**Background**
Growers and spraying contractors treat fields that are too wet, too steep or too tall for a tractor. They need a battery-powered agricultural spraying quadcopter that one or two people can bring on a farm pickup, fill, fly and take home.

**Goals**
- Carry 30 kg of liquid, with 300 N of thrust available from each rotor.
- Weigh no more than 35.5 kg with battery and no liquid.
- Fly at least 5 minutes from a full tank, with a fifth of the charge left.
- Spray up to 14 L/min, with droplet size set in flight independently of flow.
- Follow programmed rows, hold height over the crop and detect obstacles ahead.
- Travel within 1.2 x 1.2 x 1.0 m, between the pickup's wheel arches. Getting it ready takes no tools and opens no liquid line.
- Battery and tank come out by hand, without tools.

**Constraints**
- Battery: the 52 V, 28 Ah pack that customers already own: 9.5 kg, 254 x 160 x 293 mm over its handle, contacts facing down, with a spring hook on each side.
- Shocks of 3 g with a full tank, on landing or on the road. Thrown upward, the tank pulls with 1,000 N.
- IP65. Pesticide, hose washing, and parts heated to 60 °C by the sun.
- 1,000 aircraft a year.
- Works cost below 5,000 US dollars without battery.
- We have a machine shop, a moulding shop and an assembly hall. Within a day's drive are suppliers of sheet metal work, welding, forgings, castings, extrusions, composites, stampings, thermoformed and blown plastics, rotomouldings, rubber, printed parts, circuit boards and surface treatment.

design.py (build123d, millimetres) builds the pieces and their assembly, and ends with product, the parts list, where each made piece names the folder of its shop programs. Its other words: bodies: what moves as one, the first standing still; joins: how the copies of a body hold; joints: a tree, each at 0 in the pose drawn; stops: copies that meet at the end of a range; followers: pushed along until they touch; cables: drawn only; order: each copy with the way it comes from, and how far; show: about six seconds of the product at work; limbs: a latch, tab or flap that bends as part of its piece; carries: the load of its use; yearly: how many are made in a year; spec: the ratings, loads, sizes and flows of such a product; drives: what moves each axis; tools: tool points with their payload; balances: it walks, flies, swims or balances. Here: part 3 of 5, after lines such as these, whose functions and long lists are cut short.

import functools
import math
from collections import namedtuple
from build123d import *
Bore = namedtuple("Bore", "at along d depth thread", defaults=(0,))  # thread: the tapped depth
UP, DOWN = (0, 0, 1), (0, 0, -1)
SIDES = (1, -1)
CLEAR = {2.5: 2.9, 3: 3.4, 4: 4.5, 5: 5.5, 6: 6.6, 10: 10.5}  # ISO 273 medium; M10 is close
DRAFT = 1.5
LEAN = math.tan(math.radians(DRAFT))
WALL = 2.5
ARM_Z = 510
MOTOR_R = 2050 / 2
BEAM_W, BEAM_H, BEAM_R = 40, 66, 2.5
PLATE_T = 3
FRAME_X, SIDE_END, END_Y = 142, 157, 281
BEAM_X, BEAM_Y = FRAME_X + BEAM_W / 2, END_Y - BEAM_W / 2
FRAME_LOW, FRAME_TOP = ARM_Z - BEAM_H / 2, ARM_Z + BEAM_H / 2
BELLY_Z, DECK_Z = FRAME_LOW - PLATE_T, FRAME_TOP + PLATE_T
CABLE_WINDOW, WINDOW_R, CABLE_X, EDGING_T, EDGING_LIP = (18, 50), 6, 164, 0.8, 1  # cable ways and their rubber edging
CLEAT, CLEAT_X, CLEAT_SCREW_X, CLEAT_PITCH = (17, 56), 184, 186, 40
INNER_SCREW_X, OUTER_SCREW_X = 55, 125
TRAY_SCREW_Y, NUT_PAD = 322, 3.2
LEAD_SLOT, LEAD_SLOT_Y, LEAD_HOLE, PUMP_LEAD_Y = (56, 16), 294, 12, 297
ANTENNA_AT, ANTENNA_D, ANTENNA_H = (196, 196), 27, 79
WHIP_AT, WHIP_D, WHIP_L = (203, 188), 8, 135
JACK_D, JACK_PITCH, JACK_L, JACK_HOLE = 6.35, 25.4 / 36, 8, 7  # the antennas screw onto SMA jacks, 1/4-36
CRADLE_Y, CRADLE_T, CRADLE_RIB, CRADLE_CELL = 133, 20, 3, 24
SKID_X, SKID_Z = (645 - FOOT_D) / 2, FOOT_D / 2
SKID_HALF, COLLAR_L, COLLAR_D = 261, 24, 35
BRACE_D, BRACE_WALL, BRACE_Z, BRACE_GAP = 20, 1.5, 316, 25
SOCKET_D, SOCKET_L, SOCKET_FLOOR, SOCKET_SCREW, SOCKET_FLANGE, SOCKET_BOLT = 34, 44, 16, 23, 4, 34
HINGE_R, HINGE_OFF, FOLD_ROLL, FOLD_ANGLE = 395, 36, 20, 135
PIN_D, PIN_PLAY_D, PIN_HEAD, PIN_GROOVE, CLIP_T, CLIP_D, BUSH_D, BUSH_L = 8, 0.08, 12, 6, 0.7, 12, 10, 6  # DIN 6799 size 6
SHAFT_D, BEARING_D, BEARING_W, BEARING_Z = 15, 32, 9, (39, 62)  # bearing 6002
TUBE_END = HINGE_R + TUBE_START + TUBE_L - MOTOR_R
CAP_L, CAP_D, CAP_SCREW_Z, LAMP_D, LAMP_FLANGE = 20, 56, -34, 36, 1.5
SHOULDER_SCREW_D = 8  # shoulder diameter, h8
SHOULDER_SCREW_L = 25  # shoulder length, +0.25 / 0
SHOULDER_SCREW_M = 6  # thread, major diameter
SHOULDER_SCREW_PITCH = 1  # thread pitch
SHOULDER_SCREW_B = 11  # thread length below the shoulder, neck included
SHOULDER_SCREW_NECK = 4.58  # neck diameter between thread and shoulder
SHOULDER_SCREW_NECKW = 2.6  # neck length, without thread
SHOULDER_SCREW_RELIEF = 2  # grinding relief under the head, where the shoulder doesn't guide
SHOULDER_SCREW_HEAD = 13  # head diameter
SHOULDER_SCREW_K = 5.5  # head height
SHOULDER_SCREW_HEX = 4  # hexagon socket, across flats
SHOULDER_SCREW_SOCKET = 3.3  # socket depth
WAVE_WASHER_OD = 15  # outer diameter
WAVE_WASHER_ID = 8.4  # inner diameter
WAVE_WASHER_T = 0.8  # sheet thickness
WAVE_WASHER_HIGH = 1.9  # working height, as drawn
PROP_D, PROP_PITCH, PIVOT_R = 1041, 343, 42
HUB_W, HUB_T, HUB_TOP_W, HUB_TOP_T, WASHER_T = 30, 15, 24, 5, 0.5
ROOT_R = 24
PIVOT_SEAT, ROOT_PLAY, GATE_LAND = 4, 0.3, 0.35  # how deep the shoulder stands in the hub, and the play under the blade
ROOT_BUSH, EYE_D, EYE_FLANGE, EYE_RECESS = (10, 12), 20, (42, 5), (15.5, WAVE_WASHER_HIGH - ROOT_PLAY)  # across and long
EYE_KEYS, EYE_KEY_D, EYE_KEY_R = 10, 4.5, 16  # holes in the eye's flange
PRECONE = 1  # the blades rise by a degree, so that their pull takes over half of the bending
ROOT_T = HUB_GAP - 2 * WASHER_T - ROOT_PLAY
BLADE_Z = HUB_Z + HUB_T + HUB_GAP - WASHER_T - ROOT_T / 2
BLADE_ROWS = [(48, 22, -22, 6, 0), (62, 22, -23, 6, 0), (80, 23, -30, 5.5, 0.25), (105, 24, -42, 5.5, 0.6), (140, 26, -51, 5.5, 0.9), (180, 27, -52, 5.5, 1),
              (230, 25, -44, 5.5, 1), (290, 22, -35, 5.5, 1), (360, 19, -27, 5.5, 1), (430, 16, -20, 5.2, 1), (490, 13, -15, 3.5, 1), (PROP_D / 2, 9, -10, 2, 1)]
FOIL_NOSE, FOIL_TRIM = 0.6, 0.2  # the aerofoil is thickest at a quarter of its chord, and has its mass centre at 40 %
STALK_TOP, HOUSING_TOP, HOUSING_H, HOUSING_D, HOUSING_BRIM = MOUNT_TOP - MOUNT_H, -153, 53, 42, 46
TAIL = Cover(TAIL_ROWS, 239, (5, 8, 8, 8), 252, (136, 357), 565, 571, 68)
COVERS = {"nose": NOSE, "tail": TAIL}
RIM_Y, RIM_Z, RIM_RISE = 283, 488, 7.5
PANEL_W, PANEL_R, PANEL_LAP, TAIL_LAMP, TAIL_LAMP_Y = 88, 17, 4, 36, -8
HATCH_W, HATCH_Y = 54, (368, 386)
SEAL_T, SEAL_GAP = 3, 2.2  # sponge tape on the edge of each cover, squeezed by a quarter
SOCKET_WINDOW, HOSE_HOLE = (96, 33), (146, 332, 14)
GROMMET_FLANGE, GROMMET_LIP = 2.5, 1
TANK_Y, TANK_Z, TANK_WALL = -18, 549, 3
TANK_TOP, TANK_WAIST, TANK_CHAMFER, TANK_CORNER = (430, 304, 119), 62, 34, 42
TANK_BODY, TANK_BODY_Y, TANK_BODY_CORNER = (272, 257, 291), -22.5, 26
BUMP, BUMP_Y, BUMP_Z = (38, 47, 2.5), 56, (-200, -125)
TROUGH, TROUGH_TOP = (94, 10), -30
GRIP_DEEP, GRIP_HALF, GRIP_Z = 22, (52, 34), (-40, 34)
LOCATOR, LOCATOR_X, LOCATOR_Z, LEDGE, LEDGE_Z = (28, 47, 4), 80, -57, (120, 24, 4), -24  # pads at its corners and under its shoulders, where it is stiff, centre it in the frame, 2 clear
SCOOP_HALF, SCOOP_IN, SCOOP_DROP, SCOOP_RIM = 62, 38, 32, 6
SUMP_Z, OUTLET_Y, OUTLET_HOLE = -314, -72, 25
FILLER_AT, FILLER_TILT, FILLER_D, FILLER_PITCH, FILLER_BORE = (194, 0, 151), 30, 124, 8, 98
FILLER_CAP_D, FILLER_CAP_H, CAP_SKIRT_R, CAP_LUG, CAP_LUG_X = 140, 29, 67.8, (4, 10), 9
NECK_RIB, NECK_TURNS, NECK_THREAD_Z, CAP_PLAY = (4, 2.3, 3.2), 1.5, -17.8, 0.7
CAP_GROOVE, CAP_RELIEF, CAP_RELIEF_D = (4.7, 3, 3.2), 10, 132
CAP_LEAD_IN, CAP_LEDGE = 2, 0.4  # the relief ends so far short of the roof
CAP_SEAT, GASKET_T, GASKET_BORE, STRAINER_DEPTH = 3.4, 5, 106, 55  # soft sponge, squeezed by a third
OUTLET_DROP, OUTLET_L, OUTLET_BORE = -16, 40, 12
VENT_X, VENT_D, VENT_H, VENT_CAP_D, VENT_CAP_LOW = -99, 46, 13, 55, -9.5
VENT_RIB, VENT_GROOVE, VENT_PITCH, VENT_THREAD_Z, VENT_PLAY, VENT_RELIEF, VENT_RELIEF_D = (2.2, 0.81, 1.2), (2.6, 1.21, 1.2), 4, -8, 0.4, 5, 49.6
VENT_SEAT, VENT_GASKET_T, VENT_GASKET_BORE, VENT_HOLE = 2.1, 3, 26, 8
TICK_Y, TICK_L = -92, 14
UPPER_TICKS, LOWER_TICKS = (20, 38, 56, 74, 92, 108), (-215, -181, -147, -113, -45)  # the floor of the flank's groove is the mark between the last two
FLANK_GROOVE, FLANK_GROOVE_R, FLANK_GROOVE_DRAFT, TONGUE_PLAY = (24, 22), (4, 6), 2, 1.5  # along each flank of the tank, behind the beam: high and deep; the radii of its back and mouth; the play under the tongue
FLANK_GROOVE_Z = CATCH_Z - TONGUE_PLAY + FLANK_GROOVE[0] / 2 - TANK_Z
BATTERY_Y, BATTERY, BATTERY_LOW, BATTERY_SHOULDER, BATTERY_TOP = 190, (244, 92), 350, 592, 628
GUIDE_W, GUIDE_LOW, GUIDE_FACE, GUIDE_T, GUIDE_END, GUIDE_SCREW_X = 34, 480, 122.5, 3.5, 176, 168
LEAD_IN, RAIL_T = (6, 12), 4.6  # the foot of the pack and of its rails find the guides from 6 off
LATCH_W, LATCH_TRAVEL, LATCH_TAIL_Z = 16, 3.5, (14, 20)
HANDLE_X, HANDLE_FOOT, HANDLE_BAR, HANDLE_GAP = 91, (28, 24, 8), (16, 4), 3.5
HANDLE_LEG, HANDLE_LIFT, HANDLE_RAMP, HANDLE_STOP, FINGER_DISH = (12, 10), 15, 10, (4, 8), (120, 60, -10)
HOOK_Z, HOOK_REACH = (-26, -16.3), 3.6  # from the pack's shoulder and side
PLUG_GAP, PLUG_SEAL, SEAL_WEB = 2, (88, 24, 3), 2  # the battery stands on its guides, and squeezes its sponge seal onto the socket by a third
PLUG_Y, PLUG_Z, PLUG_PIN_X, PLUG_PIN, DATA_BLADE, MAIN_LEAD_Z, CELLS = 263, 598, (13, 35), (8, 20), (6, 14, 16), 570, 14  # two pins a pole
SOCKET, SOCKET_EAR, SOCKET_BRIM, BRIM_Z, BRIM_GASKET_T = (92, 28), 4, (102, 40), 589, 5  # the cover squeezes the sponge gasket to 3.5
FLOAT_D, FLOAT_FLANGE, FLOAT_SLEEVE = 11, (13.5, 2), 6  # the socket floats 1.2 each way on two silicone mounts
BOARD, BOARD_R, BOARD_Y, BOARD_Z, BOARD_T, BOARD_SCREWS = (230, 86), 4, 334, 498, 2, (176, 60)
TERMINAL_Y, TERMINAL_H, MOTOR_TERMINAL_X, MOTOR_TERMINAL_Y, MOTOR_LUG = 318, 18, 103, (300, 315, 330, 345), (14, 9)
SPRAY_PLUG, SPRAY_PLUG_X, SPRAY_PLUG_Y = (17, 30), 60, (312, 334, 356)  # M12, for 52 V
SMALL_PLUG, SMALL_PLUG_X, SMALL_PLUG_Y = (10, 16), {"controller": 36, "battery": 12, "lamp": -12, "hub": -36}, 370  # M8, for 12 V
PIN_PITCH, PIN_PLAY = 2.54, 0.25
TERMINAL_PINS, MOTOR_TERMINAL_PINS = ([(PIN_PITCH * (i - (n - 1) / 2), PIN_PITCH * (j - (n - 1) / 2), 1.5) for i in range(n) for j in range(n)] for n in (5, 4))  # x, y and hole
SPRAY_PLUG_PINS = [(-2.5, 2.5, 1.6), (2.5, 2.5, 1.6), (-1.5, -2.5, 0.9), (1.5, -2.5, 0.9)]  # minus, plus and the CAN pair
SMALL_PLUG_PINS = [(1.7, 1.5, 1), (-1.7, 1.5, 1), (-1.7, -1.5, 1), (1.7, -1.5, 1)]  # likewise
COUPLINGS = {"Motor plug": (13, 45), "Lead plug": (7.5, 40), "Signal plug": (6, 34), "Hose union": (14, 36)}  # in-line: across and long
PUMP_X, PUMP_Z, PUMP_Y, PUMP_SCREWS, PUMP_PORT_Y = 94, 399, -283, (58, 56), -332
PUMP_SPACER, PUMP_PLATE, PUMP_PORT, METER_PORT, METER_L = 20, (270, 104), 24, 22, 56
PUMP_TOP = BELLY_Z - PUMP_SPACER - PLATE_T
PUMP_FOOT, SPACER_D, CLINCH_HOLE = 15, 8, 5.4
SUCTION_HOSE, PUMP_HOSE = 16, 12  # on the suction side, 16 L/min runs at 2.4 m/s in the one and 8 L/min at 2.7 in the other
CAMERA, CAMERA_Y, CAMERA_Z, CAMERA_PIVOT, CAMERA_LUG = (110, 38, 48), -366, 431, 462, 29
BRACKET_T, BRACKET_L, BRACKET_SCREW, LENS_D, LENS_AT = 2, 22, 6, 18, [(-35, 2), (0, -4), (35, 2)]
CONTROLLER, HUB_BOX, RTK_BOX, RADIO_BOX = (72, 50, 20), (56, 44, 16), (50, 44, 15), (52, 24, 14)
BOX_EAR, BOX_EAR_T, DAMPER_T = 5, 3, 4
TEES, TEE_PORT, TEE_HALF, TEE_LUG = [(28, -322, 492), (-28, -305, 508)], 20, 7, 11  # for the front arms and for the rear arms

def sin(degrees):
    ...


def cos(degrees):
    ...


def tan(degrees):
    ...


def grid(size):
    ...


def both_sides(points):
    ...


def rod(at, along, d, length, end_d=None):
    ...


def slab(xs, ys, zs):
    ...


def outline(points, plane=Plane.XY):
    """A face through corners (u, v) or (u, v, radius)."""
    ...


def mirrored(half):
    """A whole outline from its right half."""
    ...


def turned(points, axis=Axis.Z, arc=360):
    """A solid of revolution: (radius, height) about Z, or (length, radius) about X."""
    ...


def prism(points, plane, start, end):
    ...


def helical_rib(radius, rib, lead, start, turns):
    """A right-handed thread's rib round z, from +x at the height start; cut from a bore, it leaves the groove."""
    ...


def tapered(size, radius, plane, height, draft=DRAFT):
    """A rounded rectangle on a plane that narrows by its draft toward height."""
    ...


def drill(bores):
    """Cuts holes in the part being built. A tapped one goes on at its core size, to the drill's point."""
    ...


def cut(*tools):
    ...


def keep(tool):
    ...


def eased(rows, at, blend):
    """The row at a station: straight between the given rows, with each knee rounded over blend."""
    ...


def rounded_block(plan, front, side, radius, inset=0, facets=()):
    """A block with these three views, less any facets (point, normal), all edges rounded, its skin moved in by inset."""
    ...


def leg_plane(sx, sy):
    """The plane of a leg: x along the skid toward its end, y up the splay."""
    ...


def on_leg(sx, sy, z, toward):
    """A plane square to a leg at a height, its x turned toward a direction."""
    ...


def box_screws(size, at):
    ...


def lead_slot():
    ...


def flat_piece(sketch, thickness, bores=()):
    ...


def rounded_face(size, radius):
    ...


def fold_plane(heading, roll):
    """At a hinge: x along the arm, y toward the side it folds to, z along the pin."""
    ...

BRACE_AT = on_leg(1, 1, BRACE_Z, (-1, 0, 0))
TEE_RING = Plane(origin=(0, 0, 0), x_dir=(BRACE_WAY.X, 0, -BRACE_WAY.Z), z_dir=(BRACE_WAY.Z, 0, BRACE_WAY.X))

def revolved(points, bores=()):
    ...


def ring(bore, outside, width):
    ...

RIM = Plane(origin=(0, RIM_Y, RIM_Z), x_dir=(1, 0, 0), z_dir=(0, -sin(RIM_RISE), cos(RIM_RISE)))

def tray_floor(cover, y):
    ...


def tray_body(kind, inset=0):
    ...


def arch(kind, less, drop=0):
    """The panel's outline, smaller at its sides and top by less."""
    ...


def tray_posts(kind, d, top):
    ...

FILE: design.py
def tray_bosses(kind):
    """Tops of the bosses for the distribution board, or for the two hose tees."""
    if kind == "tail":
        return [(x, BOARD_Y + y, BOARD_Z) for x, y in grid(BOARD_SCREWS)]
    return [(TEE_LUG - x, TEE_LUG - y, z) for x, y, z in TEES]


def tray_holes(kind):
    """For the screws, and in the nose for hoses and leads."""
    holes = [(INNER_SCREW_X, TRAY_SCREW_Y, CLEAR[4])] + [HOSE_HOLE, (PUMP_X, PUMP_LEAD_Y, LEAD_HOLE + 2 * GROMMET_LIP + 1)] * (kind == "nose")
    width, depth = (size + 2 * EDGING_LIP + 1 for size in LEAD_SLOT)
    slots = [block((width, 2 * depth, WALL + 2), WINDOW_R, FRAME_LOW - 1, (0, LEAD_SLOT_Y - depth / 2))] * (kind == "nose")  # a notch, clear of the belly plate's edging
    return [rod((side * x, y, FRAME_LOW - 1), UP, d, WALL + 2) for x, y, d in holes for side in SIDES] + slots


def tray_shell(kind):
    top = COVERS[kind].post_top
    with BuildPart() as tray:
        add(tray_body(kind))
        cut(tray_body(kind, WALL))
        split(bisect_by=RIM.offset(-SEAL_GAP), keep=Keep.BOTTOM)
        split(bisect_by=Plane(origin=(0, RIM_Y, RIM_Z), z_dir=(0, 1, LEAN)))
        under = prism([(RIM_Y, 400), (420, 400), *((y, tray_floor(COVERS[kind], y) + WALL / 2) for y in range(420, RIM_Y - 3, -4))], Plane.YZ, -200, 200)
        add([post - under for post in (*tray_posts(kind, 12, top), *(rod(at, DOWN, 6, 40, 7) for at in tray_bosses(kind)))])
        add([rod((side * INNER_SCREW_X, TRAY_SCREW_Y, FRAME_LOW + 1), UP, 14, NUT_PAD - 1, 13) for side in SIDES])
        if kind == "tail":  # the pad under the tail lamp
            add(prism([(y, tray_floor(TAIL, y) + z) for y, z in zip((*HATCH_Y, *reversed(HATCH_Y)), (1, 1, -1.2, -1.2))], Plane.YZ, -HATCH_W / 2, HATCH_W / 2))
        cut(*tray_posts(kind, 8, top - WALL), *(rod((side * COVERS[kind].post[0], COVERS[kind].post[1], top + 1), DOWN, 3.9, 5) for side in SIDES))
        cut(*(rod(at, DOWN, 2.4, 11, 2.25) for at in tray_bosses(kind)), *tray_holes(kind))
    return tray.part


def make_nose_tray():
    return tray_shell("nose")


def make_tail_tray():
    return tray_shell("tail")


def panel(kind):
    with BuildPart() as plate:
        extrude(outline(arch(kind, 0)), WALL)
        chamfer(plate.faces().sort_by(Axis.Z)[-1].edges(), 1.2)
        extrude(outline(arch(kind, PANEL_LAP + 0.2, -0.5)), -WALL)  # a lip that locates it in the cover
        extrude(outline(arch(kind, PANEL_LAP + 1.7, -2)), -WALL, mode=Mode.SUBTRACT)
        if kind == "tail":
            cut(tapered((TAIL_LAMP + 0.3, TAIL_LAMP + 0.3), 6, Plane.XY.shift_origin((0, TAIL_LAMP_Y, 0)), WALL, -DRAFT))
    return plate.part


def make_nose_panel():
    return panel("nose")


def make_tail_panel():
    return panel("tail")


def make_tail_lamp():
    with BuildPart() as lamp:
        add(tapered((TAIL_LAMP, TAIL_LAMP), 6, Plane.XY, 5, 3))
        fillet(lamp.faces().sort_by(Axis.Z)[-1].edges(), 1.5)
        add(tapered((TAIL_LAMP + 5, TAIL_LAMP + 5), 7, Plane.XY, -8, 3))
    return lamp.part


# ---------------------------------------------------------------- tank
FILLER = Plane(origin=FILLER_AT, x_dir=(cos(FILLER_TILT), 0, -sin(FILLER_TILT)), z_dir=(sin(FILLER_TILT), 0, cos(FILLER_TILT)))


def octagon(half_x, y0, y1, corner):
    return mirrored([(half_x - corner, y0), (half_x, y0 + corner), (half_x, y1 - corner), (half_x - corner, y1)])


@functools.cache
def tank_body(inset=0):
    x, y, top = TANK_TOP[0] / 2, TANK_TOP[1] / 2, TANK_TOP[2]
    low_x, low = TANK_BODY[0] / 2, -TANK_BODY[2]
    front, rear = TANK_BODY_Y - TANK_BODY[1] / 2, TANK_BODY_Y + TANK_BODY[1] / 2
    with BuildPart() as tank:
        add(rounded_block(octagon(x, -y, y, TANK_CORNER), mirrored([(x - 9, 0), (x, 14), (x, TANK_WAIST), (x - TANK_CHAMFER, top)]),
                          mirrored([(y, 0), (y, top - 26), (y - 20, top)]), 12, inset,
                          [((sx * (x - 21), sy * (y - 21), top - 42), (sx, sy, 1.1)) for sx in SIDES for sy in SIDES]))
        add(rounded_block(octagon(low_x, front, rear, TANK_BODY_CORNER), mirrored([(low_x - 10, low), (low_x, low + 14), (low_x, 40)]),
                          [(front + 32, low), (rear - 42, low), (rear, low + 50), (rear, 40), (front, 40), (front, low + 50)], 10, inset))
        fillet(tank.edges(Select.NEW), 3 + inset)
        add(rounded_block(octagon(90, -112, 70, 15), mirrored([(34, SUMP_Z), (85, low + 7), (85, low + 30)]),
                          [(-98, SUMP_Z), (16, SUMP_Z), (66, low + 4), (66, low + 30), (-108, low + 30), (-108, low)], 8, inset))
        fillet(tank.edges(Select.NEW), 3 + inset)
        # Scoops fore and aft on top, and a hand grip under each side
        for side in SIDES:
            with BuildPart(mode=Mode.SUBTRACT) as scoop:
                with BuildSketch(Plane.XY.offset(top - SCOOP_DROP - inset)):
                    add(outline(mirrored([(SCOOP_HALF, side * (y - SCOOP_IN)), (SCOOP_HALF + 50, side * (y - SCOOP_IN + 70))])))
                    if inset:
                        offset(amount=inset * tan(30), kind=Kind.INTERSECTION)
                extrude(amount=60, taper=-30)
                fillet(scoop.edges().group_by(Axis.Z)[0] + scoop.edges().group_by(Axis.Z)[1], 10 + inset)
            fillet(tank.edges(Select.NEW), SCOOP_RIM - inset)
            with BuildPart(mode=Mode.SUBTRACT) as grip:
                add(prism(mirrored([(GRIP_HALF[0] + inset, GRIP_Z[0]), (GRIP_HALF[1] + inset, GRIP_Z[1] + inset)]), Plane.YZ, side * (x - GRIP_DEEP - inset), side * (x + 30)))
                fillet(grip.edges(), 8 + inset)
        # A trough down the front and the back, and four bumps on each side, stiffen the body
        for wall, way in ((front, 1), (rear, -1)):
            face, slope = Plane(origin=(0, wall + way * (inset - 2), TROUGH_TOP - 160), x_dir=(1, 0, 0), z_dir=(0, way, 0)), 52
            more = 4 * tan(slope) + 2 * inset * tan(45 - slope / 2)
            cut(tapered((TROUGH[0] + more, 320 + more), 22 + more / 2, face, TROUGH[1] + 2, slope))
        flanks = [Plane(origin=(side * low_x, 0, 0), x_dir=(0, 1, 0), z_dir=(side, 0, 0)) for side in SIDES]
        ends = [Plane(origin=(0, y, 0), x_dir=(1, 0, 0), z_dir=(0, way, 0)) for y, way in ((front, -1), (rear, 1))]
        bumps = [(BUMP, wall, (0, way * BUMP_Y, z)) for wall in flanks for way in SIDES for z in BUMP_Z]
        bumps += [*((LOCATOR, wall, (way * LOCATOR_X, 0, LOCATOR_Z)) for wall in ends for way in SIDES), *((LEDGE, wall, (0, 0, LEDGE_Z)) for wall in flanks)]
        more = 4 - 2 * inset * tan(22.5)
        add([tapered((width + more, height + more), 9 + more / 2, wall.shift_origin(wall.origin + at).offset(-inset - 2), proud + 2, 45) for (width, height, proud), wall, at in bumps])
        # A groove along each flank takes the tongue of a catch. It runs out at both ends, the way the mould opens
        (high, deep), (back, mouth) = FLANK_GROOVE, FLANK_GROOVE_R
        for wall in flanks:
            with BuildPart(mode=Mode.SUBTRACT) as groove:
                with BuildSketch(wall.shift_origin(wall.origin + (0, 0, FLANK_GROOVE_Z)).offset(1)):
                    Rectangle(2 * TANK_BODY[1], high + 2 * inset)
                extrude(amount=-1 - deep - inset, taper=FLANK_GROOVE_DRAFT)
                fillet(groove.faces().sort_by(Axis(wall.origin, wall.z_dir))[0].edges().filter_by(Axis.Y), back + inset)
            fillet(tank.edges(Select.NEW), mouth - inset)
        neck = FILLER_D / 2 - inset
        add(FILLER * turned([(0, -inset), (neck, -inset, 4 - inset), (neck, -24, 8), (neck + 7, -62, 20), (neck - 12, -98), (0, -98)]))
        add(turned([(0, top + VENT_H - inset), (VENT_D / 2 - inset, top + VENT_H - inset, 4 - inset), (VENT_D / 2 - inset, top - 20), (0, top - 20)]).moved(Pos(VENT_X, 0)))
        fillet(tank.edges(Select.NEW), 3 + inset)
    return tank.part.solid()


def tank_ticks():
    """The litre scale on the filler's side."""
    slope = TANK_CHAMFER / (TANK_TOP[2] - TANK_WAIST)
    rows = [(TANK_TOP[0] / 2 - slope * max(z - TANK_WAIST, 0), z, slope * (z > TANK_WAIST)) for z in UPPER_TICKS] + [(TANK_BODY[0] / 2, z, 0) for z in LOWER_TICKS]
    return [Plane(origin=(x, TICK_Y, z), x_dir=(0, 1, 0), z_dir=(1, 0, lean)) * slab((-TICK_L / 2, TICK_L / 2), (-1, 1), (-0.3, 1)) for x, z, lean in rows]


TANK_BORES = [Bore((VENT_X, 0, TANK_TOP[2] + VENT_H), DOWN, 20, 5), Bore((0, OUTLET_Y, SUMP_Z), UP, OUTLET_HOLE, 5), Bore(FILLER_AT, tuple(-FILLER.z_dir), FILLER_BORE, 5)]


def tank_outside():
    with BuildPart() as skin:
        add(tank_body())
        add(FILLER * helical_rib(FILLER_D / 2, NECK_RIB, FILLER_PITCH, NECK_THREAD_Z + FILLER_PITCH / 18, NECK_TURNS).rotate(Axis.Z, 20))
        add(Pos(VENT_X, 0, TANK_TOP[2] + VENT_H) * helical_rib(VENT_D / 2, VENT_RIB, VENT_PITCH, VENT_THREAD_Z + VENT_PITCH / 18, 1.05).rotate(Axis.Z, 20))
        cut(*tank_ticks())
    return skin.part


def make_tank():
    with BuildPart() as tank:
        add(tank_outside())
        cut(tank_body(TANK_WALL))
        drill(TANK_BORES)
    return tank.part


# ---------------------------------------------------------------- blades
def blade_stations():
    """Along the blade from its pivot: x, leading edge, trailing edge, thickness, slope of the chord and its height."""
    first, last = BLADE_ROWS[0][0], BLADE_ROWS[-1][0]
    rows = [eased(BLADE_ROWS, first + (last - first) * k / 30, 12) for k in range(31)]
    return [(r - PIVOT_R, lead, trail, thick, share * PROP_PITCH / (2 * math.pi * r), (r - first) * tan(PRECONE)) for r, lead, trail, thick, share in rows]


def eye_outline():
    r, flange, half = EYE_D / 2, EYE_FLANGE[0] / 2, EYE_FLANGE[1] / 2
    return [(r, -ROOT_T / 2), (r, -half, 0.4), (flange, -half), (flange, half), (r, half), (r, ROOT_T / 2)]


EYE_BORES = [Bore((EYE_KEY_R * cos(a), EYE_KEY_R * sin(a), EYE_FLANGE[1] / 2), DOWN, EYE_KEY_D, EYE_FLANGE[1] + 0.3) for a in (360 * (k + 0.5) / EYE_KEYS for k in range(EYE_KEYS))]


def eye_room():
    """What the eye keeps free of plastic."""
    with BuildPart() as room:
        add(turned([(0, -ROOT_T / 2), *eye_outline(), (0, ROOT_T / 2)]))
        drill(EYE_BORES)
    return room.part


def make_blade_eye():
    """The blade is moulded round its flange and through the holes, which take nearly half of the pull."""
    bore, recess, floor = ROOT_BUSH[0] / 2, EYE_RECESS[0] / 2, EYE_RECESS[1] - ROOT_T / 2
    with BuildPart() as eye:
        add(turned([*eye_outline(), (bore, ROOT_T / 2), (bore, floor + 0.3), (bore + 0.3, floor), (recess, floor), (recess, -ROOT_T / 2)]))
        drill(EYE_BORES)
    return eye.part


def blade(hand):
    """hand: 1 turns anticlockwise seen from above, -1 clockwise. Root and neck carry 3.6 kN in hover and 6.7 kN at full thrust.
    It is solid, and so stiff in torsion that, wet and at 60 C, it flutters only a fifth above full thrust's 4100 rpm."""
    sections = []
    for x, lead, trail, thick, slope, rise in blade_stations():
        foil, skins = min(max(x - 30, 0) / 60, 1), []  # the neck's full section runs out into the aerofoil
        upper, fullness = 0.5 + 0.22 * foil, 0.4 + 0.25 * foil
        for share in (upper, upper - 1):
            points = []
            for turn in range(0, 181, 15):
                y = (lead + trail) / 2 + (lead - trail) / 2 * cos(turn)
                points.append(Vector(x, hand * y, rise + slope * y + share * thick * round(sin(turn), 6) ** fullness * (1 + foil * (FOIL_NOSE * cos(turn) - FOIL_TRIM))))
            ends = [Vector(0, 0, share * thick * sin(15) ** fullness * way) for way in (1.25 + 0.3 * foil, foil - 1.25)]
            skins.append(Edge.make_spline(points, ends, parameters=list(range(13)), scale=False))
        sections.append(Wire(skins))
    with BuildPart() as part:
        add(Solid.make_loft(sections))
        add(turned([(0, -ROOT_T / 2), (ROOT_R - 0.3, -ROOT_T / 2, 1), (ROOT_R, 0), (ROOT_R - 0.3, ROOT_T / 2, 1), (0, ROOT_T / 2)]))
        cut(eye_room())
        split(bisect_by=Plane.YZ.offset(GATE_LAND - ROOT_R))
    return part.part


def make_blade_ccw():
    return blade(1)


def make_blade_cw():
    return blade(-1)


# ---------------------------------------------------------------- tank fittings
def cap_handle(less):
    return Solid.make_loft([outline(mirrored([(x - less, less - y, 3), (x - less, y - less, 3)]), Plane.XY.offset(z)).outer_wire()
                            for x, y, z in ((10, 55, CAP_SEAT - 1), (8, 48, CAP_SEAT + 16 - less), (6.5, 26, CAP_SEAT + 24 - less))], ruled=True)


CAP_BORE, CAP_LOW = FILLER_D / 2 + CAP_PLAY, CAP_SEAT + 3 - FILLER_CAP_H
CAP_THREAD_Z = NECK_THREAD_Z + 0.5  # the gasket lifts the cap against the underside of the neck's rib


def make_filler_cap(threaded=True):
    r, top, low = CAP_BORE, CAP_SEAT + 3, CAP_LOW
    with BuildPart() as cap:
        add(turned([(0, top), (34, top), (36, top + 2.5), (r - 0.5, top + 2.5), (CAP_SKIRT_R - 0.25, top, 1.5), (CAP_SKIRT_R + 0.2, low + 3), (FILLER_CAP_D / 2 - 0.2, low + 2.5), (FILLER_CAP_D / 2, low), (0, low)]))
        grip = tapered((3.6, 2.6), 0.8, Plane.XY.shift_origin((CAP_SKIRT_R - 0.2, 0, 0)).offset(low + 1), FILLER_CAP_H - 5, 1)
        lugs = [tapered(CAP_LUG, 1, Plane.XY.shift_origin((side * CAP_LUG_X, -FILLER_CAP_D / 2 - 2, 0)).offset(low), 11) for side in SIDES]
        add([*(grip.rotate(Axis.Z, a) for a in range(0, 360, 30)), *lugs, cap_handle(0)])
        bore = [(r - 0.35, CAP_SEAT), (r - 0.1, low + CAP_LEAD_IN + 0.1), (r + CAP_LEAD_IN, low)]
        cut(turned([(0, CAP_SEAT), (36, CAP_SEAT), (38, CAP_SEAT + 2.5), (50, CAP_SEAT + 2.5), (52, CAP_SEAT), *bore, (0, low)]), cap_handle(2.5))
        if threaded:
            cut(rod((0, 0, CAP_SEAT - CAP_LEDGE), DOWN, 2 * r, FILLER_CAP_H))
            cut(helical_rib(r, CAP_GROOVE, FILLER_PITCH, CAP_THREAD_Z - FILLER_PITCH, 2.9))
            cut(rod((0, 0, CAP_SEAT - CAP_LEDGE), DOWN, CAP_RELIEF_D, CAP_RELIEF - CAP_LEDGE))
    return cap.part


def gasket_sketch(relief, bore):
    """A little larger than the relief behind a cap's thread, where it stays when the cap is off."""
    with BuildSketch() as gasket:
        Circle(relief / 2 + 0.1)
        Circle(bore / 2, mode=Mode.SUBTRACT)
    return gasket.face()


def make_filler_gasket():
    return flat_piece(gasket_sketch(CAP_RELIEF_D, GASKET_BORE), GASKET_T)


def make_vent_gasket():
    return flat_piece(gasket_sketch(VENT_RELIEF_D, VENT_GASKET_BORE), VENT_GASKET_T)


def make_strainer():
    """A basket in the neck."""
    r, depth = FILLER_BORE / 2 - 0.6, STRAINER_DEPTH
    with BuildPart() as basket:
        add(turned([(r + 3, 0), (r + 3, 1.6), (r - 1.5, 1.6), (r - 9.5, 1.6 - depth, 2), (0, 1.6 - depth), (0, -depth), (r - 8.2, -depth, 3), (r, 0)]))
        for y in range(-28, 29, 4):
            reach = math.sqrt((r - 14) ** 2 - y * y)
            cut(*(slab((side * 2, side * reach), (y - 0.75, y + 0.75), (-depth - 1, 2 - depth)) for side in SIDES))
    return basket.part


VENT_CAP_BORE, VENT_CAP_THREAD_Z = VENT_D / 2 + VENT_PLAY, VENT_THREAD_Z + 0.38


def make_vent_cap(threaded=True):
    """It screws onto the vent's neck, and carries the vent valve."""
    r, outer, low, top = VENT_CAP_BORE, VENT_CAP_D / 2 - 0.8, VENT_CAP_LOW, VENT_SEAT + WALL
    with BuildPart() as cap:
        bore = [(r, low), (r, VENT_SEAT)] if threaded else [(r - 0.2, low), (r - 0.5, VENT_SEAT)]
        add(turned([(VENT_HOLE / 2, top), (outer - 0.3, top, 2), (outer, low), *bore, (VENT_HOLE / 2, VENT_SEAT)]))
        grip = tapered((2.6, 3), 0.8, Plane.XY.shift_origin((VENT_CAP_D / 2 - 1.3, 0, 0)).offset(low), VENT_SEAT - low, 2)
        add([grip.rotate(Axis.Z, a) for a in range(0, 360, 15)])
        if threaded:
            cut(helical_rib(r, VENT_GROOVE, VENT_PITCH, VENT_CAP_THREAD_Z - VENT_PITCH, 2.8))
            cut(rod((0, 0, VENT_SEAT), DOWN, VENT_RELIEF_D, VENT_RELIEF))
    return cap.part


def make_vent_valve():
    """A duckbill: it lets air in as fast as the pumps draw, and no liquid out."""
    r, length, top = VENT_HOLE / 2, 13, WALL + 1
    with BuildPart() as valve:
        add(turned([(0, top), (r + 2, top), (r + 2, WALL), (r, WALL), (r, 0), (r + 0.8, 0), (r - 0.2, -2), (r - 0.2, -length), (0, -length)]))
        keep(prism(mirrored([(1, -length), (r + 3, 0), (r + 3, top)]), Plane.XZ, -2 * r, 2 * r))
        cut(rod((0, 0, -length), UP, VENT_HOLE - 2, 2 * length) & prism(mirrored([(0.2, -length), (r + 1.6, 0), (r + 1.6, top)]), Plane.XZ, -2 * r, 2 * r))
    return valve.part


def make_grommet(hole, panel, bore):
    """It is pushed in from below, until its tapered lip springs out over the panel."""
    r, flange = hole / 2, GROMMET_FLANGE
    return revolved([(bore / 2, -flange), (r + flange, -flange, 1), (r + flange, 0), (r, 0), (r, panel), (r + GROMMET_LIP, panel), (r - GROMMET_LIP, panel + 3), (bore / 2, panel + 3)])


def make_tank_outlet():
    """Its stem squeezes the grommet by a sixth, and its barb stands behind it."""
    r = OUTLET_HOLE / 2 - 2.5
    with BuildPart() as elbow:
        add(turned([(0, 34), (r - 1.2, 34, 2), (r - 1.2, 9), (r + 0.5, 6.1), (r, 6.1), (r, -2.5), (r + 6, -2.5), (r + 6, -5), (r + 2, -6), (r + 2, OUTLET_DROP - 10, 3), (0, OUTLET_DROP - 10)]))
        add([rod((0, 0, OUTLET_DROP), (0, -1, 0), OUTLET_BORE + 6, OUTLET_L - 12), rod((0, 14 - OUTLET_L, OUTLET_DROP), (0, -1, 0), OUTLET_BORE + 11, 14)])
        cut(rod((0, 0, OUTLET_DROP - 6.5), UP, OUTLET_BORE + 2, 38 - OUTLET_DROP), rod((0, 0, OUTLET_DROP), (0, -1, 0), OUTLET_BORE, OUTLET_L),
            *(slab((-r, r), (-5, 5), (z, z + 2)) for z in range(10, 32, 4)))
    return elbow.part


# ---------------------------------------------------------------- battery and supply
def block(size, radius, z=0, at=(0, 0)):
    """A box with round upright edges, from z up or down by its height."""
    return Solid.extrude(Pos(*at, z) * rounded_face(size, radius), (0, 0, size[2]))


PLUG_PINS = both_sides([(x, 0) for x in PLUG_PIN_X])
CAP_TOP, PLUG_FACE = BATTERY_TOP - BATTERY_SHOULDER, Pos(0, PLUG_Y - BATTERY_Y, PLUG_Z - BATTERY_SHOULDER)

def make_battery_case():
    """Its live contacts lie deep in funnelled holes that open downward, out of reach of a finger or a tool's edge."""
    (w, t), low, top, face = BATTERY, BATTERY_LOW - BATTERY_SHOULDER, CAP_TOP, PLUG_Z - BATTERY_SHOULDER
    (flare, taper), groove, r, length = LEAD_IN, GUIDE_W / 2 + 0.4, PLUG_PIN[0] / 2 + 0.05, PLUG_PIN[1]
    rail = [(groove, 0), (groove, low + 3 * taper), (groove + flare + 1, low + taper), (groove + flare + RAIL_T, low + taper), (groove + RAIL_T, low + 3 * taper), (groove + RAIL_T, 0)]
    with BuildPart() as case:
        add(block((w + 10, t + 4, top), 8))
        chamfer(case.faces().sort_by(Axis.Z)[-1].edges(), 5)
        add(prism(mirrored([(84, t / 2), (84, 72), (46, 111, 8)]), Plane.XY, face, top - 5))
        add([slab((x - 1, x + 1), (110, 112), (face, top - 5)) for x in (-25, 25)])
        add([rod((x, t / 2 + 2, z), (0, 1, 0), 6, 2) for x in (-88, 88) for z in (face + 4, top - 9)])  # the screws of the plug's housing
        add([block((w, t, low + taper), 8), tapered((w, t), 8, Plane.XY.offset(low + taper), -taper, math.degrees(math.atan2(flare, taper)))])
        add([prism([(way * y, z) for y, z in rail], Plane.YZ, side * (w / 2 - 1), side * (w / 2 + 4)) for side in SIDES for way in SIDES])
        add([block((34, 20, -7), 4, low, (x, y)) for x, y in grid((w - 52, t - 36))])
        cut(*(PLUG_FACE * Pos(x, y) * turned([(0, 0), (r + 1.5, 0), (r, 2), (r, length), (0, length)]) for x, y in PLUG_PINS))
        cut(PLUG_FACE * block((DATA_BLADE[0] + 0.2, DATA_BLADE[1] + 0.2, DATA_BLADE[2]), 2))  # the contacts of its CAN link
        cut(block((w - 15, t - 6, -11 - low), 3, low + 8), block(FINGER_DISH, 12, top), block((96, 14, top), 4, 0, (0, 96 - 3)), rod((0, 0, low), UP, 8, 9))  # the cells, two grips and the vent
        cut(slab((-80, 80), (t / 2 - 1, t), (low + 14, -20)), slab((-10, 10), (110, 112), (23, 28)))  # the back panel and the window of the charge lamps
        cut(*(slab((side * 86, side * 108), (t / 2 - 2, t), (low + 16, low + 22)) for side in SIDES), *(slab((x - 0.5, x + 0.5), (t / 2 + 1.5, t), (0, top)) for x in (-116, 116)))  # two slots, and the cap's seams
        cut(*(room.rotate(Axis.Z, turn) for turn in (0, 180) for room in (*latch_parts(0.2, LATCH_TRAVEL), *leg_room())))
    return case.part


def make_plug_seal():
    """It hangs on the pack, and shuts each pole and the CAN blade in a room of its own."""
    near, far = PLUG_PIN_X
    with BuildSketch() as seal:
        RectangleRounded(*PLUG_SEAL[:2], 5)
        RectangleRounded(*(size + SEAL_WEB for size in DATA_BLADE[:2]), 2, mode=Mode.SUBTRACT)
        with Locations(both_sides([((near + far) / 2, 0)])):
            SlotCenterToCenter(far - near, PLUG_PIN[0] + 2 * SEAL_WEB, mode=Mode.SUBTRACT)
    return flat_piece(seal.face(), PLUG_SEAL[2])


LEG_X = (HANDLE_X - HANDLE_LEG[0] / 2, HANDLE_X + HANDLE_LEG[0] / 2)
LEG_END = LATCH_TAIL_Z[0] - HANDLE_LIFT - 1


def leg_room():
    """A guide for a leg of the handle, and under it the room for its ramp and its stop."""
    half, (inner, outer), (reach, high) = HANDLE_LEG[1] / 2 + 0.2, LEG_X, HANDLE_STOP
    spans = [((inner - 0.2, outer + 0.2), CAP_TOP), ((inner - LATCH_TRAVEL - 0.2, inner), LATCH_TAIL_Z[0] + HANDLE_LIFT), ((outer, outer + reach + 0.2), high + HANDLE_LIFT)]
    return [slab(span, (-half, half), (LEG_END - 2, top)) for span, top in spans]


def make_battery_handle():
    """One pull frees the pack: the ramps on its legs draw both latches in, and then its stops take the weight."""
    (inner, outer), (reach, high), ramp = LEG_X, HANDLE_STOP, LATCH_TAIL_Z[0]
    leg = [(inner, CAP_TOP), (inner, ramp), (inner - LATCH_TRAVEL, ramp - HANDLE_RAMP), (inner - LATCH_TRAVEL, LEG_END), (outer + reach, LEG_END), (outer + reach, high), (outer, high), (outer, CAP_TOP)]
    with BuildPart() as handle:
        add([block(HANDLE_FOOT, 3, CAP_TOP, (HANDLE_X, 0)), prism(leg, Plane.XZ, -HANDLE_LEG[1] / 2, HANDLE_LEG[1] / 2)])
        mirror(about=Plane.YZ)
        add(block((2 * HANDLE_X, *HANDLE_BAR), 1, CAP_TOP + HANDLE_GAP))
    return handle.part


def latch_parts(play=0, travel=0):
    """Tail, arm and hook of a latch; with play and travel, the room that they slide in."""
    side, half, (low, high), (under, top) = BATTERY[0] / 2, LATCH_W / 2 + play, HOOK_Z, LATCH_TAIL_Z
    hook = [(side - 2, low - play), (side, low - play), *([(side + HOOK_REACH, low + 6)] * (not play)), (side + HOOK_REACH, high + play), (side - 2, high + play)]
    return [slab((LEG_X[0] - 5 - travel - play, side - 1), (-half, half), (under - play, top + play)),
            slab((side - 3.5 - travel, side - 1), (-half, half), (low - play, top + play)), prism(hook, Plane.XZ, -half, half)]


def make_battery_latch():
    """The pack's own sprung catch: its hook snaps into the guide's window when the plug is home, and a leg of the handle passes through its tail."""
    half = HANDLE_LEG[1] / 2 + 0.3
    with BuildPart() as latch:
        add(latch_parts())
        cut(slab((LEG_X[0], LEG_X[1] + HANDLE_STOP[0] + LATCH_TRAVEL + 0.5), (-half, half), LATCH_TAIL_Z))
    return latch.part


def make_battery_cells():
    """Fourteen pouches under their management board."""
    (w, t), low = BATTERY, BATTERY_LOW - BATTERY_SHOULDER + 8
    pitch = (w - 16) / CELLS
    with BuildPart() as pack:
        add([slab((x + 0.5, x + pitch - 0.5), (4 - t / 2, t / 2 - 4), (low, -8)) for x in (pitch * (k - CELLS / 2) for k in range(CELLS))])
        add(slab((8 - w / 2, w / 2 - 8), (-30, 30), (-8, -4)))
    return pack.part


def make_battery_socket():
    """Its pins are dead without a pack. They stand on a flat face just proud of the rear cover, so that water runs off; its brim carries the gasket."""
    low, top, (pin, length), ears = FLOAT_FLANGE[1], PLUG_Z - PLUG_GAP - DECK_Z, PLUG_PIN, both_sides([(INNER_SCREW_X, BEAM_Y - PLUG_Y)])
    with BuildPart() as socket:
        add([block((*SOCKET, top - low), 5, low), block((2 * INNER_SCREW_X + 20, 20, SOCKET_EAR), 8, low, (0, BEAM_Y - PLUG_Y)), block((*SOCKET_BRIM, -2), 8, BRIM_Z - DECK_Z)])
        add([rod((x, SOCKET[1] / 2 - 1, MAIN_LEAD_Z - DECK_Z), (0, 1, 0), d, 7) for x, d in ((0, 7), *((x, 15) for x, _ in PLUG_PINS))])
        add([Pos(x, y, top) * turned([(0, 0), (pin / 2, 0), (pin / 2, length - 1.5), (pin / 2 - 1.5, length), (0, length)]) for x, y in PLUG_PINS])
        add(tapered(DATA_BLADE[:2], 2, Plane.XY.offset(top), DATA_BLADE[2], 4))
        cut(*(rod((x, y, low), UP, FLOAT_D, SOCKET_EAR) for x, y in ears))
    return socket.part


def make_socket_mount():
    (flange, t), r, bore = FLOAT_FLANGE, FLOAT_D / 2, FLOAT_SLEEVE / 2
    half = [(bore, 0), (r - 1, 0), (flange / 2, t), (r, t)]
    return revolved([*half, *((x, 2 * t + SOCKET_EAR - z) for x, z in reversed(half))])


FLOAT_H = 2 * FLOAT_FLANGE[1] + SOCKET_EAR


def make_mount_sleeve():
    r, flange = FLOAT_SLEEVE / 2, FLOAT_FLANGE[0] / 2 - 0.5
    return revolved([(2.15, 0), (r, 0), (r, FLOAT_H), (flange, FLOAT_H), (flange, FLOAT_H + 1), (2.15, FLOAT_H + 1)])


def socket_gasket_sketch():
    with BuildSketch() as gasket:
        RectangleRounded(*SOCKET_BRIM, 8)
        RectangleRounded(*SOCKET, 5, mode=Mode.SUBTRACT)
    return gasket.face()


def make_socket_gasket():
    return flat_piece(socket_gasket_sketch(), BRIM_GASKET_T)


# Where each connector stands on the board: x, y and turn
MAIN_TERMINALS = [(x, y, 0) for x, y in both_sides([(x, TERMINAL_Y) for x in PLUG_PIN_X])]
MOTOR_TERMINALS = [(side * MOTOR_TERMINAL_X, y, 90 - 90 * side) for y in MOTOR_TERMINAL_Y for side in SIDES]
SPRAY_PLUGS = [(side * SPRAY_PLUG_X, y, 90 - 90 * side) for y in SPRAY_PLUG_Y for side in SIDES]
SMALL_PLUGS = [(x, SMALL_PLUG_Y, 0) for x in SMALL_PLUG_X.values()]


def make_distribution_board():
    with BuildPart() as board:
        with BuildSketch():
            RectangleRounded(*BOARD, BOARD_R)
            with Locations(grid(BOARD_SCREWS)):
                Circle(1.6, mode=Mode.SUBTRACT)
        extrude(amount=BOARD_T)
        for places, pins in ((MAIN_TERMINALS, TERMINAL_PINS), (MOTOR_TERMINALS, MOTOR_TERMINAL_PINS), (SPRAY_PLUGS, SPRAY_PLUG_PINS), (SMALL_PLUGS, SMALL_PLUG_PINS)):
            cut(*(rod((x + u * cos(turn), y - BOARD_Y + v * cos(turn), 0), UP, hole, BOARD_T) for x, y, turn in places for u, v, hole in pins))
    return board.part


def solder_pins(pins):
    return [rod((x, y, 0), DOWN, hole - PIN_PLAY, BOARD_T + 1) for x, y, hole in pins]


def make_round_plug(size, pins):
    """A sealed, keyed plug screwed into its socket; its lead leaves along z."""
    r, height = size[0] / 2, size[1]
    with BuildPart() as plug:
        add(turned([(0, 0), (r - 1, 0), (r - 1, 0.25 * height), (r, 0.25 * height), (r, 0.6 * height), (r - 1.5, 0.6 * height), (r - 1.5, 0.8 * height), (3, height), (0, height)]))
        add(solder_pins(pins))
    return plug.part


def make_main_terminal():
    with BuildPart() as terminal:
        add(turned([(0, 0), (9, 0), (9, 11), (6.5, 14), (6.5, TERMINAL_H), (0, TERMINAL_H)]))
        add(solder_pins(TERMINAL_PINS))
    return terminal.part


def make_motor_terminal():
    """Its lug points along x."""
    reach, z = MOTOR_LUG
    with BuildPart() as terminal:
        add(block((13, 13, z + 6), 2))
        add([rod((0, 0, z), (1, 0, 0), 9, reach), *solder_pins(MOTOR_TERMINAL_PINS)])
    return terminal.part


def make_coupling(name):
    """The two halves of an in-line plug or hose union, mated, along x from 0."""
    r, length = COUPLINGS[name][0] / 2, COUPLINGS[name][1]
    half = [(0, 0), (0, 0.7 * r), (0.2 * length, r), (length / 2 - 1, r), (length / 2 - 0.5, r - 0.6)]
    with BuildPart() as coupling:
        add(turned([*half, *((length - x, y) for x, y in reversed(half))], Axis.X))
        if name == "Hose union":
            cut(rod((0, 0, 0), (1, 0, 0), 6, length))
    return coupling.part


# ---------------------------------------------------------------- electronics and sensors
def make_unit(size, sockets=0, lid_screws=()):
    """A potted unit with a screw ear at each end of x, and its sealed sockets on the -y face."""
    with BuildPart() as box:
        add(block(size, 5))
        fillet(box.faces().sort_by(Axis.Z)[-1].edges(), 2)
        add(block((size[0] + 4 * BOX_EAR, 12, BOX_EAR_T), 4))
        for x, y in lid_screws:
            add(rod((x, y, size[2]), UP, 5.5, 1.2, 4))
        for x in (11 * (k - (sockets - 1) / 2) for k in range(sockets)):
            add(slab((x - 4, x + 4), (-size[1] / 2 - 2, 0), (4, 11)))
        cut(*(rod((x, y, 0), UP, CLEAR[3], BOX_EAR_T) for x, y in box_screws(size, (0, 0))))
    return box.part


def make_flight_controller():
    with BuildPart() as box:
        add(block(CONTROLLER, 5))
        chamfer(box.faces().sort_by(Axis.Z)[-1].edges(), 2)
        add([slab((x - 4, x + 4), (-CONTROLLER[1] / 2 - 2, 0), (4, 11)) for x in range(-25, 26, 10)])
    return box.part


def make_damping_pad():
    return flat_piece(rounded_face(CONTROLLER, 5), DAMPER_T)


def make_antenna():
    r = ANTENNA_D / 2
    return revolved([(0, JACK_L + 0.5), (JACK_D / 2, JACK_L + 0.5), (JACK_D / 2, 0), (20, 0), (20, 5), (17, 6), (17, 20, 2), (r, 21), (r - 0.5, ANTENNA_H, 2), (0, ANTENNA_H)])


def make_radio_antenna():
    return revolved([(0, -JACK_L - 0.5), (JACK_D / 2, -JACK_L - 0.5), (JACK_D / 2, 0), (6, 0), (6, -14), (WHIP_D / 2, -16), (WHIP_D / 2 - 1, -WHIP_L, 2), (0, -WHIP_L)])


def make_camera():
    w, t, h = CAMERA
    with BuildPart() as camera:
        with BuildSketch(Plane.XZ):
            SlotOverall(w, h)
        extrude(amount=t / 2, both=True)
        fillet(camera.edges().group_by(Axis.Y)[0], 4)
        add(slab((-CAMERA_LUG / 2, CAMERA_LUG / 2), (-6, 6), (0, CAMERA_PIVOT - CAMERA_Z + 5)))
        cut(rod((-w / 2, 0, CAMERA_PIVOT - CAMERA_Z), (1, 0, 0), CLEAR[4], w), *(rod((x, -t / 2, z), (0, 1, 0), LENS_D, 3) for x, z in LENS_AT))
    return camera.part


def make_camera_lens():
    return revolved([(0, -3), (LENS_D / 2, -3), (LENS_D / 2, 1), (LENS_D / 2 - 3, 3, 4), (0, 3)])


BRACKET_DROP = BELLY_Z - CAMERA_PIVOT + 6


def make_camera_bracket():
    """A U under the belly plate; z = 0 is its back."""
    half, t = CAMERA_LUG / 2, BRACKET_T
    with BuildPart() as bracket:
        add(prism(mirrored([(half + t, 0, 2 * t), (half + t, -BRACKET_DROP), (half, -BRACKET_DROP), (half, -t, t)]), Plane.XZ, -BRACKET_L / 2, BRACKET_L / 2))
        cut(rod((-2 * half, 0, CAMERA_PIVOT - BELLY_Z), (1, 0, 0), CLEAR[4], 4 * half), *(rod((0, side * BRACKET_SCREW, 0), DOWN, CLEAR[3], t) for side in SIDES))
    return bracket.part


# ---------------------------------------------------------------- pumps
PUMP_BOLTS = [(side * PUMP_X + x, PUMP_Y + y) for side in SIDES for x, y in grid(PUMP_SCREWS)]
METER_BOLTS = both_sides([(8, PUMP_PORT_Y + 4)])
PUMP_HANGERS = both_sides([(INNER_SCREW_X, -BEAM_Y), (INNER_SCREW_X, -TRAY_SCREW_Y)])
PUMP_NUT_HOLES = [Bore((x, y, PLATE_T), DOWN, CLINCH_HOLE, PLATE_T + 1) for x, y in PUMP_BOLTS]


def pump_plate_sketch():
    with BuildSketch() as plate:
        with Locations((0, PUMP_Y - 4)):
            RectangleRounded(*PUMP_PLATE, 8)
        with Locations((0, PUMP_Y + 21)):
            RectangleRounded(80, 34, 8, mode=Mode.SUBTRACT)
        add(lead_slot().rotate(Axis.Z, 180), mode=Mode.SUBTRACT)
        with Locations([*METER_BOLTS, *PUMP_HANGERS]):
            Circle(CLEAR[4] / 2, mode=Mode.SUBTRACT)
    return plate.face()


def make_pump_plate():
    return flat_piece(pump_plate_sketch(), PLATE_T, PUMP_NUT_HOLES)


def pump_rotor_outline(play):
    return [(-38 - play, 0), (-38 - play, 3 + play / 5), (-30 - play, 3 + play / 5), (-30 - play, 11 + 5 * play), (-20 + play, 11 + 5 * play), (-20 + play, 3 + play / 5),
            (-6 - play, 3 + play / 5), (-6 - play, 13 + 5 * play), (36 + play, 13 + 5 * play), (36 + play, 3 + play / 5), (45 + play, 3 + play / 5), (45 + play, 0)]


def make_pump():
    top, port = PUMP_TOP - PUMP_Z, PUMP_PORT_Y - PUMP_Y
    with BuildPart() as pump:
        add([slab((-22, 22), (-42, -12), (-24, 26)), slab((-18, 18), (-66, -42), (-21, 21))])
        fillet(pump.edges().filter_by(Axis.Y), 4)
        add([rod((0, -13, 0), (0, 1, 0), 46, 62), rod((0, -66, 0), (0, -1, 0), 12, 3), rod((-PUMP_PORT, port, 0), (1, 0, 0), PUMP_HOSE + 4, 2 * PUMP_PORT)])
        add([slab((-19, 19), (y - 3, y + 3), (10, top - 14)) for y in (-24, 24)])
        add([block((PUMP_SCREWS[0] + 12, PUMP_SCREWS[1] + 14, 4), 6, top - PUMP_FOOT), *(rod((x, y, top), DOWN, 11, PUMP_FOOT - 3) for x, y in grid(PUMP_SCREWS))])
        cut(turned(pump_rotor_outline(0.2), Axis.X).rotate(Axis.Z, 90), rod((0, 44, 0), (0, 1, 0), 4, 6), *(rod((x, y, top), DOWN, CLEAR[4], PUMP_FOOT) for x, y in grid(PUMP_SCREWS)))
    return pump.part


def make_pump_rotor():
    """The motor's rotor and the cam that works the diaphragm."""
    with BuildPart() as rotor:
        add(turned(pump_rotor_outline(0), Axis.X).rotate(Axis.Z, 90))
        cut(slab((-12, 12), (-30, -20), (8, 12)))
    return rotor.part


def make_flow_meter():
    top = PUMP_TOP - PUMP_Z
    with BuildPart() as meter:
        add([rod((-METER_PORT, 0, 0), (1, 0, 0), 18, 2 * METER_PORT), rod((0, 0, 0), (0, 1, 0), SUCTION_HOSE + 5, METER_L), rod((0, 26, -13), UP, 26, 30), block((26, 11, top), 3, 0, (0, 4))])
        cut(*(rod((x, y - PUMP_PORT_Y, top), DOWN, 4, 9) for x, y in METER_BOLTS))
    return meter.part


def make_hose_tee():
    with BuildPart() as tee:
        add([rod((-TEE_PORT, 0, TEE_HALF), (1, 0, 0), 2 * TEE_HALF - 1, 2 * TEE_PORT), rod((0, 0, TEE_HALF), (0, -1, 0), 2 * TEE_HALF - 2, TEE_PORT)])
        add(block((16, 16, 3), 3, 0, (3.5 - TEE_LUG, 3.5 - TEE_LUG)))
        cut(rod((-TEE_LUG, -TEE_LUG, 0), UP, 3.2, 3))
    return tee.part


# ---------------------------------------------------------------- standard parts
BUTTON_HEAD = {3: (5.7, 1.65, 2), 4: (7.6, 2.2, 2.5), 5: (9.5, 2.75, 3)}  # ISO 7380: across, high, key
CAP_HEAD = {3: (5.5, 3, 2.5), 4: (7, 4, 3), 5: (8.5, 5, 4)}  # ISO 4762
PAN_HEAD = {2.5: (5, 2.1, 2), 2.9: (5.5, 2.4, 2), 3.5: (6.6, 2.9, 2.5)}  # ISO 7045 and ISO 7049


@functools.cache
def make_screw(name):
    kind, size = name.split()
    d, length = (float(v) for v in size.lstrip("M").split("x"))
    across, high, key = {"ISO7380": BUTTON_HEAD, "ISO4762": CAP_HEAD}.get(kind, PAN_HEAD)[d]
    crown = {"ISO7380": [(across / 2, 0.15 * high), (0.45 * across, 0.45 * high), (0.22 * across, high)], "ISO4762": [(across / 2, 0.9 * high), (0.45 * across, high)]}
    tip = [(0.1 * d, -length), (d / 2, 0.8 * d - length)] if kind == "TAPPING" else [(0.38 * d, -length), (d / 2, 0.12 * d - length)]
    with BuildPart() as screw:
        add(turned([(0, -length), *tip, (d / 2, 0), (across / 2, 0), *crown.get(kind, [(across / 2, 0.55 * high), (0.32 * across, high)]), (0, high)]))
        with BuildSketch(Plane.XY.offset(high)):
            if kind in crown:
                RegularPolygon(key / 2, 6, major_radius=False)
            else:
                Rectangle(1.4 * key, 0.3 * key)
                Rectangle(0.3 * key, 1.4 * key)
        extrude(amount=-0.6 * high, mode=Mode.SUBTRACT)
    return screw.part


def make_nut():
    """ISO 10511 M4, with its nylon insert."""
    with BuildPart() as nut:
        with BuildSketch():
            RegularPolygon(3.5, 6, major_radius=False)
        extrude(amount=3.2)
        add(rod((0, 0, 3.2), UP, 6.6, 1.8, 5.6))
        cut(rod((0, 0, 0), UP, 4, 5))
    return nut.part


def make_clinch_nut():
    return revolved([(2, -0.9), (CLINCH_HOLE / 2, -0.9), (CLINCH_HOLE / 2, 0), (3.95, 0), (3.95, 2), (2, 2)])


def make_antenna_jack():
    """Crimped on its coaxial lead; z = 0 is the inner face of the plate that its knurl is pressed into."""
    knurl, tip = JACK_HOLE / 2 + 0.02, -PLATE_T - JACK_L
    return revolved([(0, tip), (JACK_D / 2, tip), (JACK_D / 2, 0.2 - PLATE_T), (knurl, 0.5 - PLATE_T), (knurl, 0), (5, 0), (5, 2), (2, 2), (2, JACK_L - PLATE_T), (0, JACK_L - PLATE_T)])


def make_spring_pin(d, length):
    """ISO 8752, as it sits in its hole: from z = 0 down, its slot toward -y."""
    wall = d / 5
    with BuildPart() as pin:
        with Locations((0, 0, -length / 2)):
            Cylinder(d / 2, length)
            chamfer(pin.edges().filter_by(GeomType.CIRCLE), wall / 2)
            Cylinder(d / 2 - wall, length, mode=Mode.SUBTRACT)
        cut(slab((-0.3, 0.3), (-d, 0), (-length, 0)))
    return pin.part


def make_shoulder_screw_screw():
    down = (Align.CENTER, Align.CENTER, Align.MAX)
    with BuildPart() as screw:
        with Locations((0, 0, SHOULDER_SCREW_L + SHOULDER_SCREW_K)):
            Cylinder(SHOULDER_SCREW_HEAD / 2, SHOULDER_SCREW_K, align=down)
        chamfer(screw.edges().group_by(Axis.Z)[-1], 0.04 * SHOULDER_SCREW_HEAD)
        with BuildSketch(Plane.XY.offset(SHOULDER_SCREW_L + SHOULDER_SCREW_K)):
            RegularPolygon(SHOULDER_SCREW_HEX / 2, 6, major_radius=False)
        extrude(amount=-SHOULDER_SCREW_SOCKET, mode=Mode.SUBTRACT)
        with Locations((0, 0, SHOULDER_SCREW_L)):
            Cylinder(0.47 * SHOULDER_SCREW_D, SHOULDER_SCREW_RELIEF, align=down)
        with Locations((0, 0, SHOULDER_SCREW_L - SHOULDER_SCREW_RELIEF)):
            Cylinder(SHOULDER_SCREW_D / 2, SHOULDER_SCREW_L - SHOULDER_SCREW_RELIEF, align=down)  # the ground shoulder
        chamfer(screw.edges().group_by(Axis.Z)[0], 0.03 * SHOULDER_SCREW_D)
        Cylinder(SHOULDER_SCREW_NECK / 2, SHOULDER_SCREW_NECKW, align=down)
        with Locations((0, 0, -SHOULDER_SCREW_NECKW)):
            Cylinder(SHOULDER_SCREW_M / 2, SHOULDER_SCREW_B - SHOULDER_SCREW_NECKW, align=down)  # the thread, at its major diameter
        chamfer(screw.edges().group_by(Axis.Z)[0], 0.6 * SHOULDER_SCREW_PITCH)
    return screw.part


def wave_washer_helper(radius):
    turns = [math.radians(10 * i) for i in range(36)]
    wave = (WAVE_WASHER_HIGH - WAVE_WASHER_T) / 2
    return Edge.make_spline([(radius * math.cos(a), radius * math.sin(a), wave + wave * math.cos(3 * a)) for a in turns], periodic=True)


def make_wave_washer_washer():
    with BuildPart() as washer:
        sheet = Face.make_surface_from_curves(wave_washer_helper(WAVE_WASHER_ID / 2), wave_washer_helper(WAVE_WASHER_OD / 2))  # the waved underside
        extrude(sheet, amount=WAVE_WASHER_T, dir=(0, 0, 1))
    return washer.part


def make_set_screw():
    with BuildPart() as screw:
        add(turned([(0, 0), (2, 0), (2, -3.5), (1.5, -4), (0, -4)]))
        with BuildSketch():
            RegularPolygon(1, 6, major_radius=False)
        extrude(amount=-1.5, mode=Mode.SUBTRACT)
    return screw.part


def make_e_clip():
    with BuildPart() as clip:
        add(ring(PIN_GROOVE, CLIP_D, CLIP_T))
        cut(prism([(0, -2.6), (7, -3.6), (7, 3.6), (0, 2.6)], Plane.XY, 0, CLIP_T))
    return clip.part


def make_bush():
    return ring(PIN_D, BUSH_D, BUSH_L)


def make_root_bush():
    return ring(SHOULDER_SCREW_D + 0.03, ROOT_BUSH[0] + 0.04, ROOT_BUSH[1])


def make_spacer(length):
    return ring(4.3, SPACER_D, length)


def make_friction_washer():
    return ring(SHOULDER_SCREW_D + 0.2, HUB_TOP_W, WASHER_T)


def make_motor_circlip():
    with BuildPart() as clip:
        add(ring(SHAFT_D - 0.7, 20, 1))
        cut(slab((0, 11), (-1, 1), (0, 1)))
    return clip.part


# ---------------------------------------------------------------- where each copy sits
Arm = namedtuple("Arm", "name sx sy heading roll spin")  # spin: 1 is anticlockwise seen from above; neighbours turn opposite ways, so that their torques cancel
ARMS = [Arm("front left", 1, -1, -45, FOLD_ROLL, 1), Arm("front right", -1, -1, -135, 180 - FOLD_ROLL, -1),
        Arm("rear left", 1, 1, 45, 180 + FOLD_ROLL, -1), Arm("rear right", -1, 1, 135, -FOLD_ROLL, 1)]
HALF_TURN, OVER, MIDDLE = Rot(0, 0, 180), Rot(180, 0, 0), Pos(0, 0, ARM_Z)
ENDS = {"nose": HALF_TURN, "tail": Location()}
BLOCKS = [MIDDLE * turn for turn in (OVER, HALF_TURN, Location(), Rot(0, 180, 0))]
CLEATS = [block * Plane(origin=(CLEAT_X, END_Y, 0), x_dir=(1, 0, 0), z_dir=(0, 1, 0)).location for block in BLOCKS]
FOLDS = [fold_plane(arm.heading, arm.roll).location for arm in ARMS]
PINS = [fold * Pos(0, HINGE_OFF) * (OVER if cos(arm.roll) < 0 else Location()) for arm, fold in zip(ARMS, FOLDS)]
PODS = [MIDDLE * Rot(0, 0, arm.heading) * Pos(MOTOR_R, 0, 0) for arm in ARMS]
MOUNTS = [pod * Rot(0, 0, 90 - 90 * arm.sx) for arm, pod in zip(ARMS, PODS)]  # turned so that a rear atomiser swings outboard of the front leg
KNUCKLES = [mount * Pos(0, 0, STALK_TOP) for mount in MOUNTS]
ROTORS = [pod * Rot(0, 0, 90) for pod in PODS]
PIVOTS = [rotor * turn * Pos(PIVOT_R, 0, BLADE_Z) for rotor in ROTORS for turn in (Location(), HALF_TURN)]
CAPS = [pod * Plane(origin=(TUBE_END + LAMP_FLANGE + WALL, 0, 0), x_dir=DOWN, z_dir=(1, 0, 0)).location for pod in PODS]
CRADLES = [Pos(arm.sx * (FRAME_X + BEAM_W), arm.sy * CRADLE_Y, ARM_Z) * Rot(0, 0, 90 - 90 * arm.sx) * Rot(90 - 90 * arm.sy, 0, 0) for arm in ARMS]
LEGS = [leg_plane(arm.sx, arm.sy).location for arm in ARMS]
LEG_SOCKETS = [on_leg(arm.sx, arm.sy, BELLY_Z, UP).location for arm in ARMS]
BRACE_TEES = [on_leg(arm.sx, arm.sy, BRACE_Z, (-arm.sx, 0, 0)).location * TEE_RING.location.inverse() for arm in ARMS]
CROSS_BOLTS = [seat for socket, tee in zip(LEG_SOCKETS, BRACE_TEES) for seat in (socket * Pos(0, 0, -SOCKET_BOLT) * Rot(0, 0, 90), tee)]
SKID_JOINTS = [Pos(arm.sx * SKID_X, arm.sy * SKID_HALF, SKID_Z) * Rot(0, 0, 90 * arm.sx) * Rot(90, 0, 0) for arm in ARMS]
HOLDER = Pos(0, -BRACE_AT.origin.Y, BRACE_Z)
TANK = Pos(0, TANK_Y, TANK_Z)
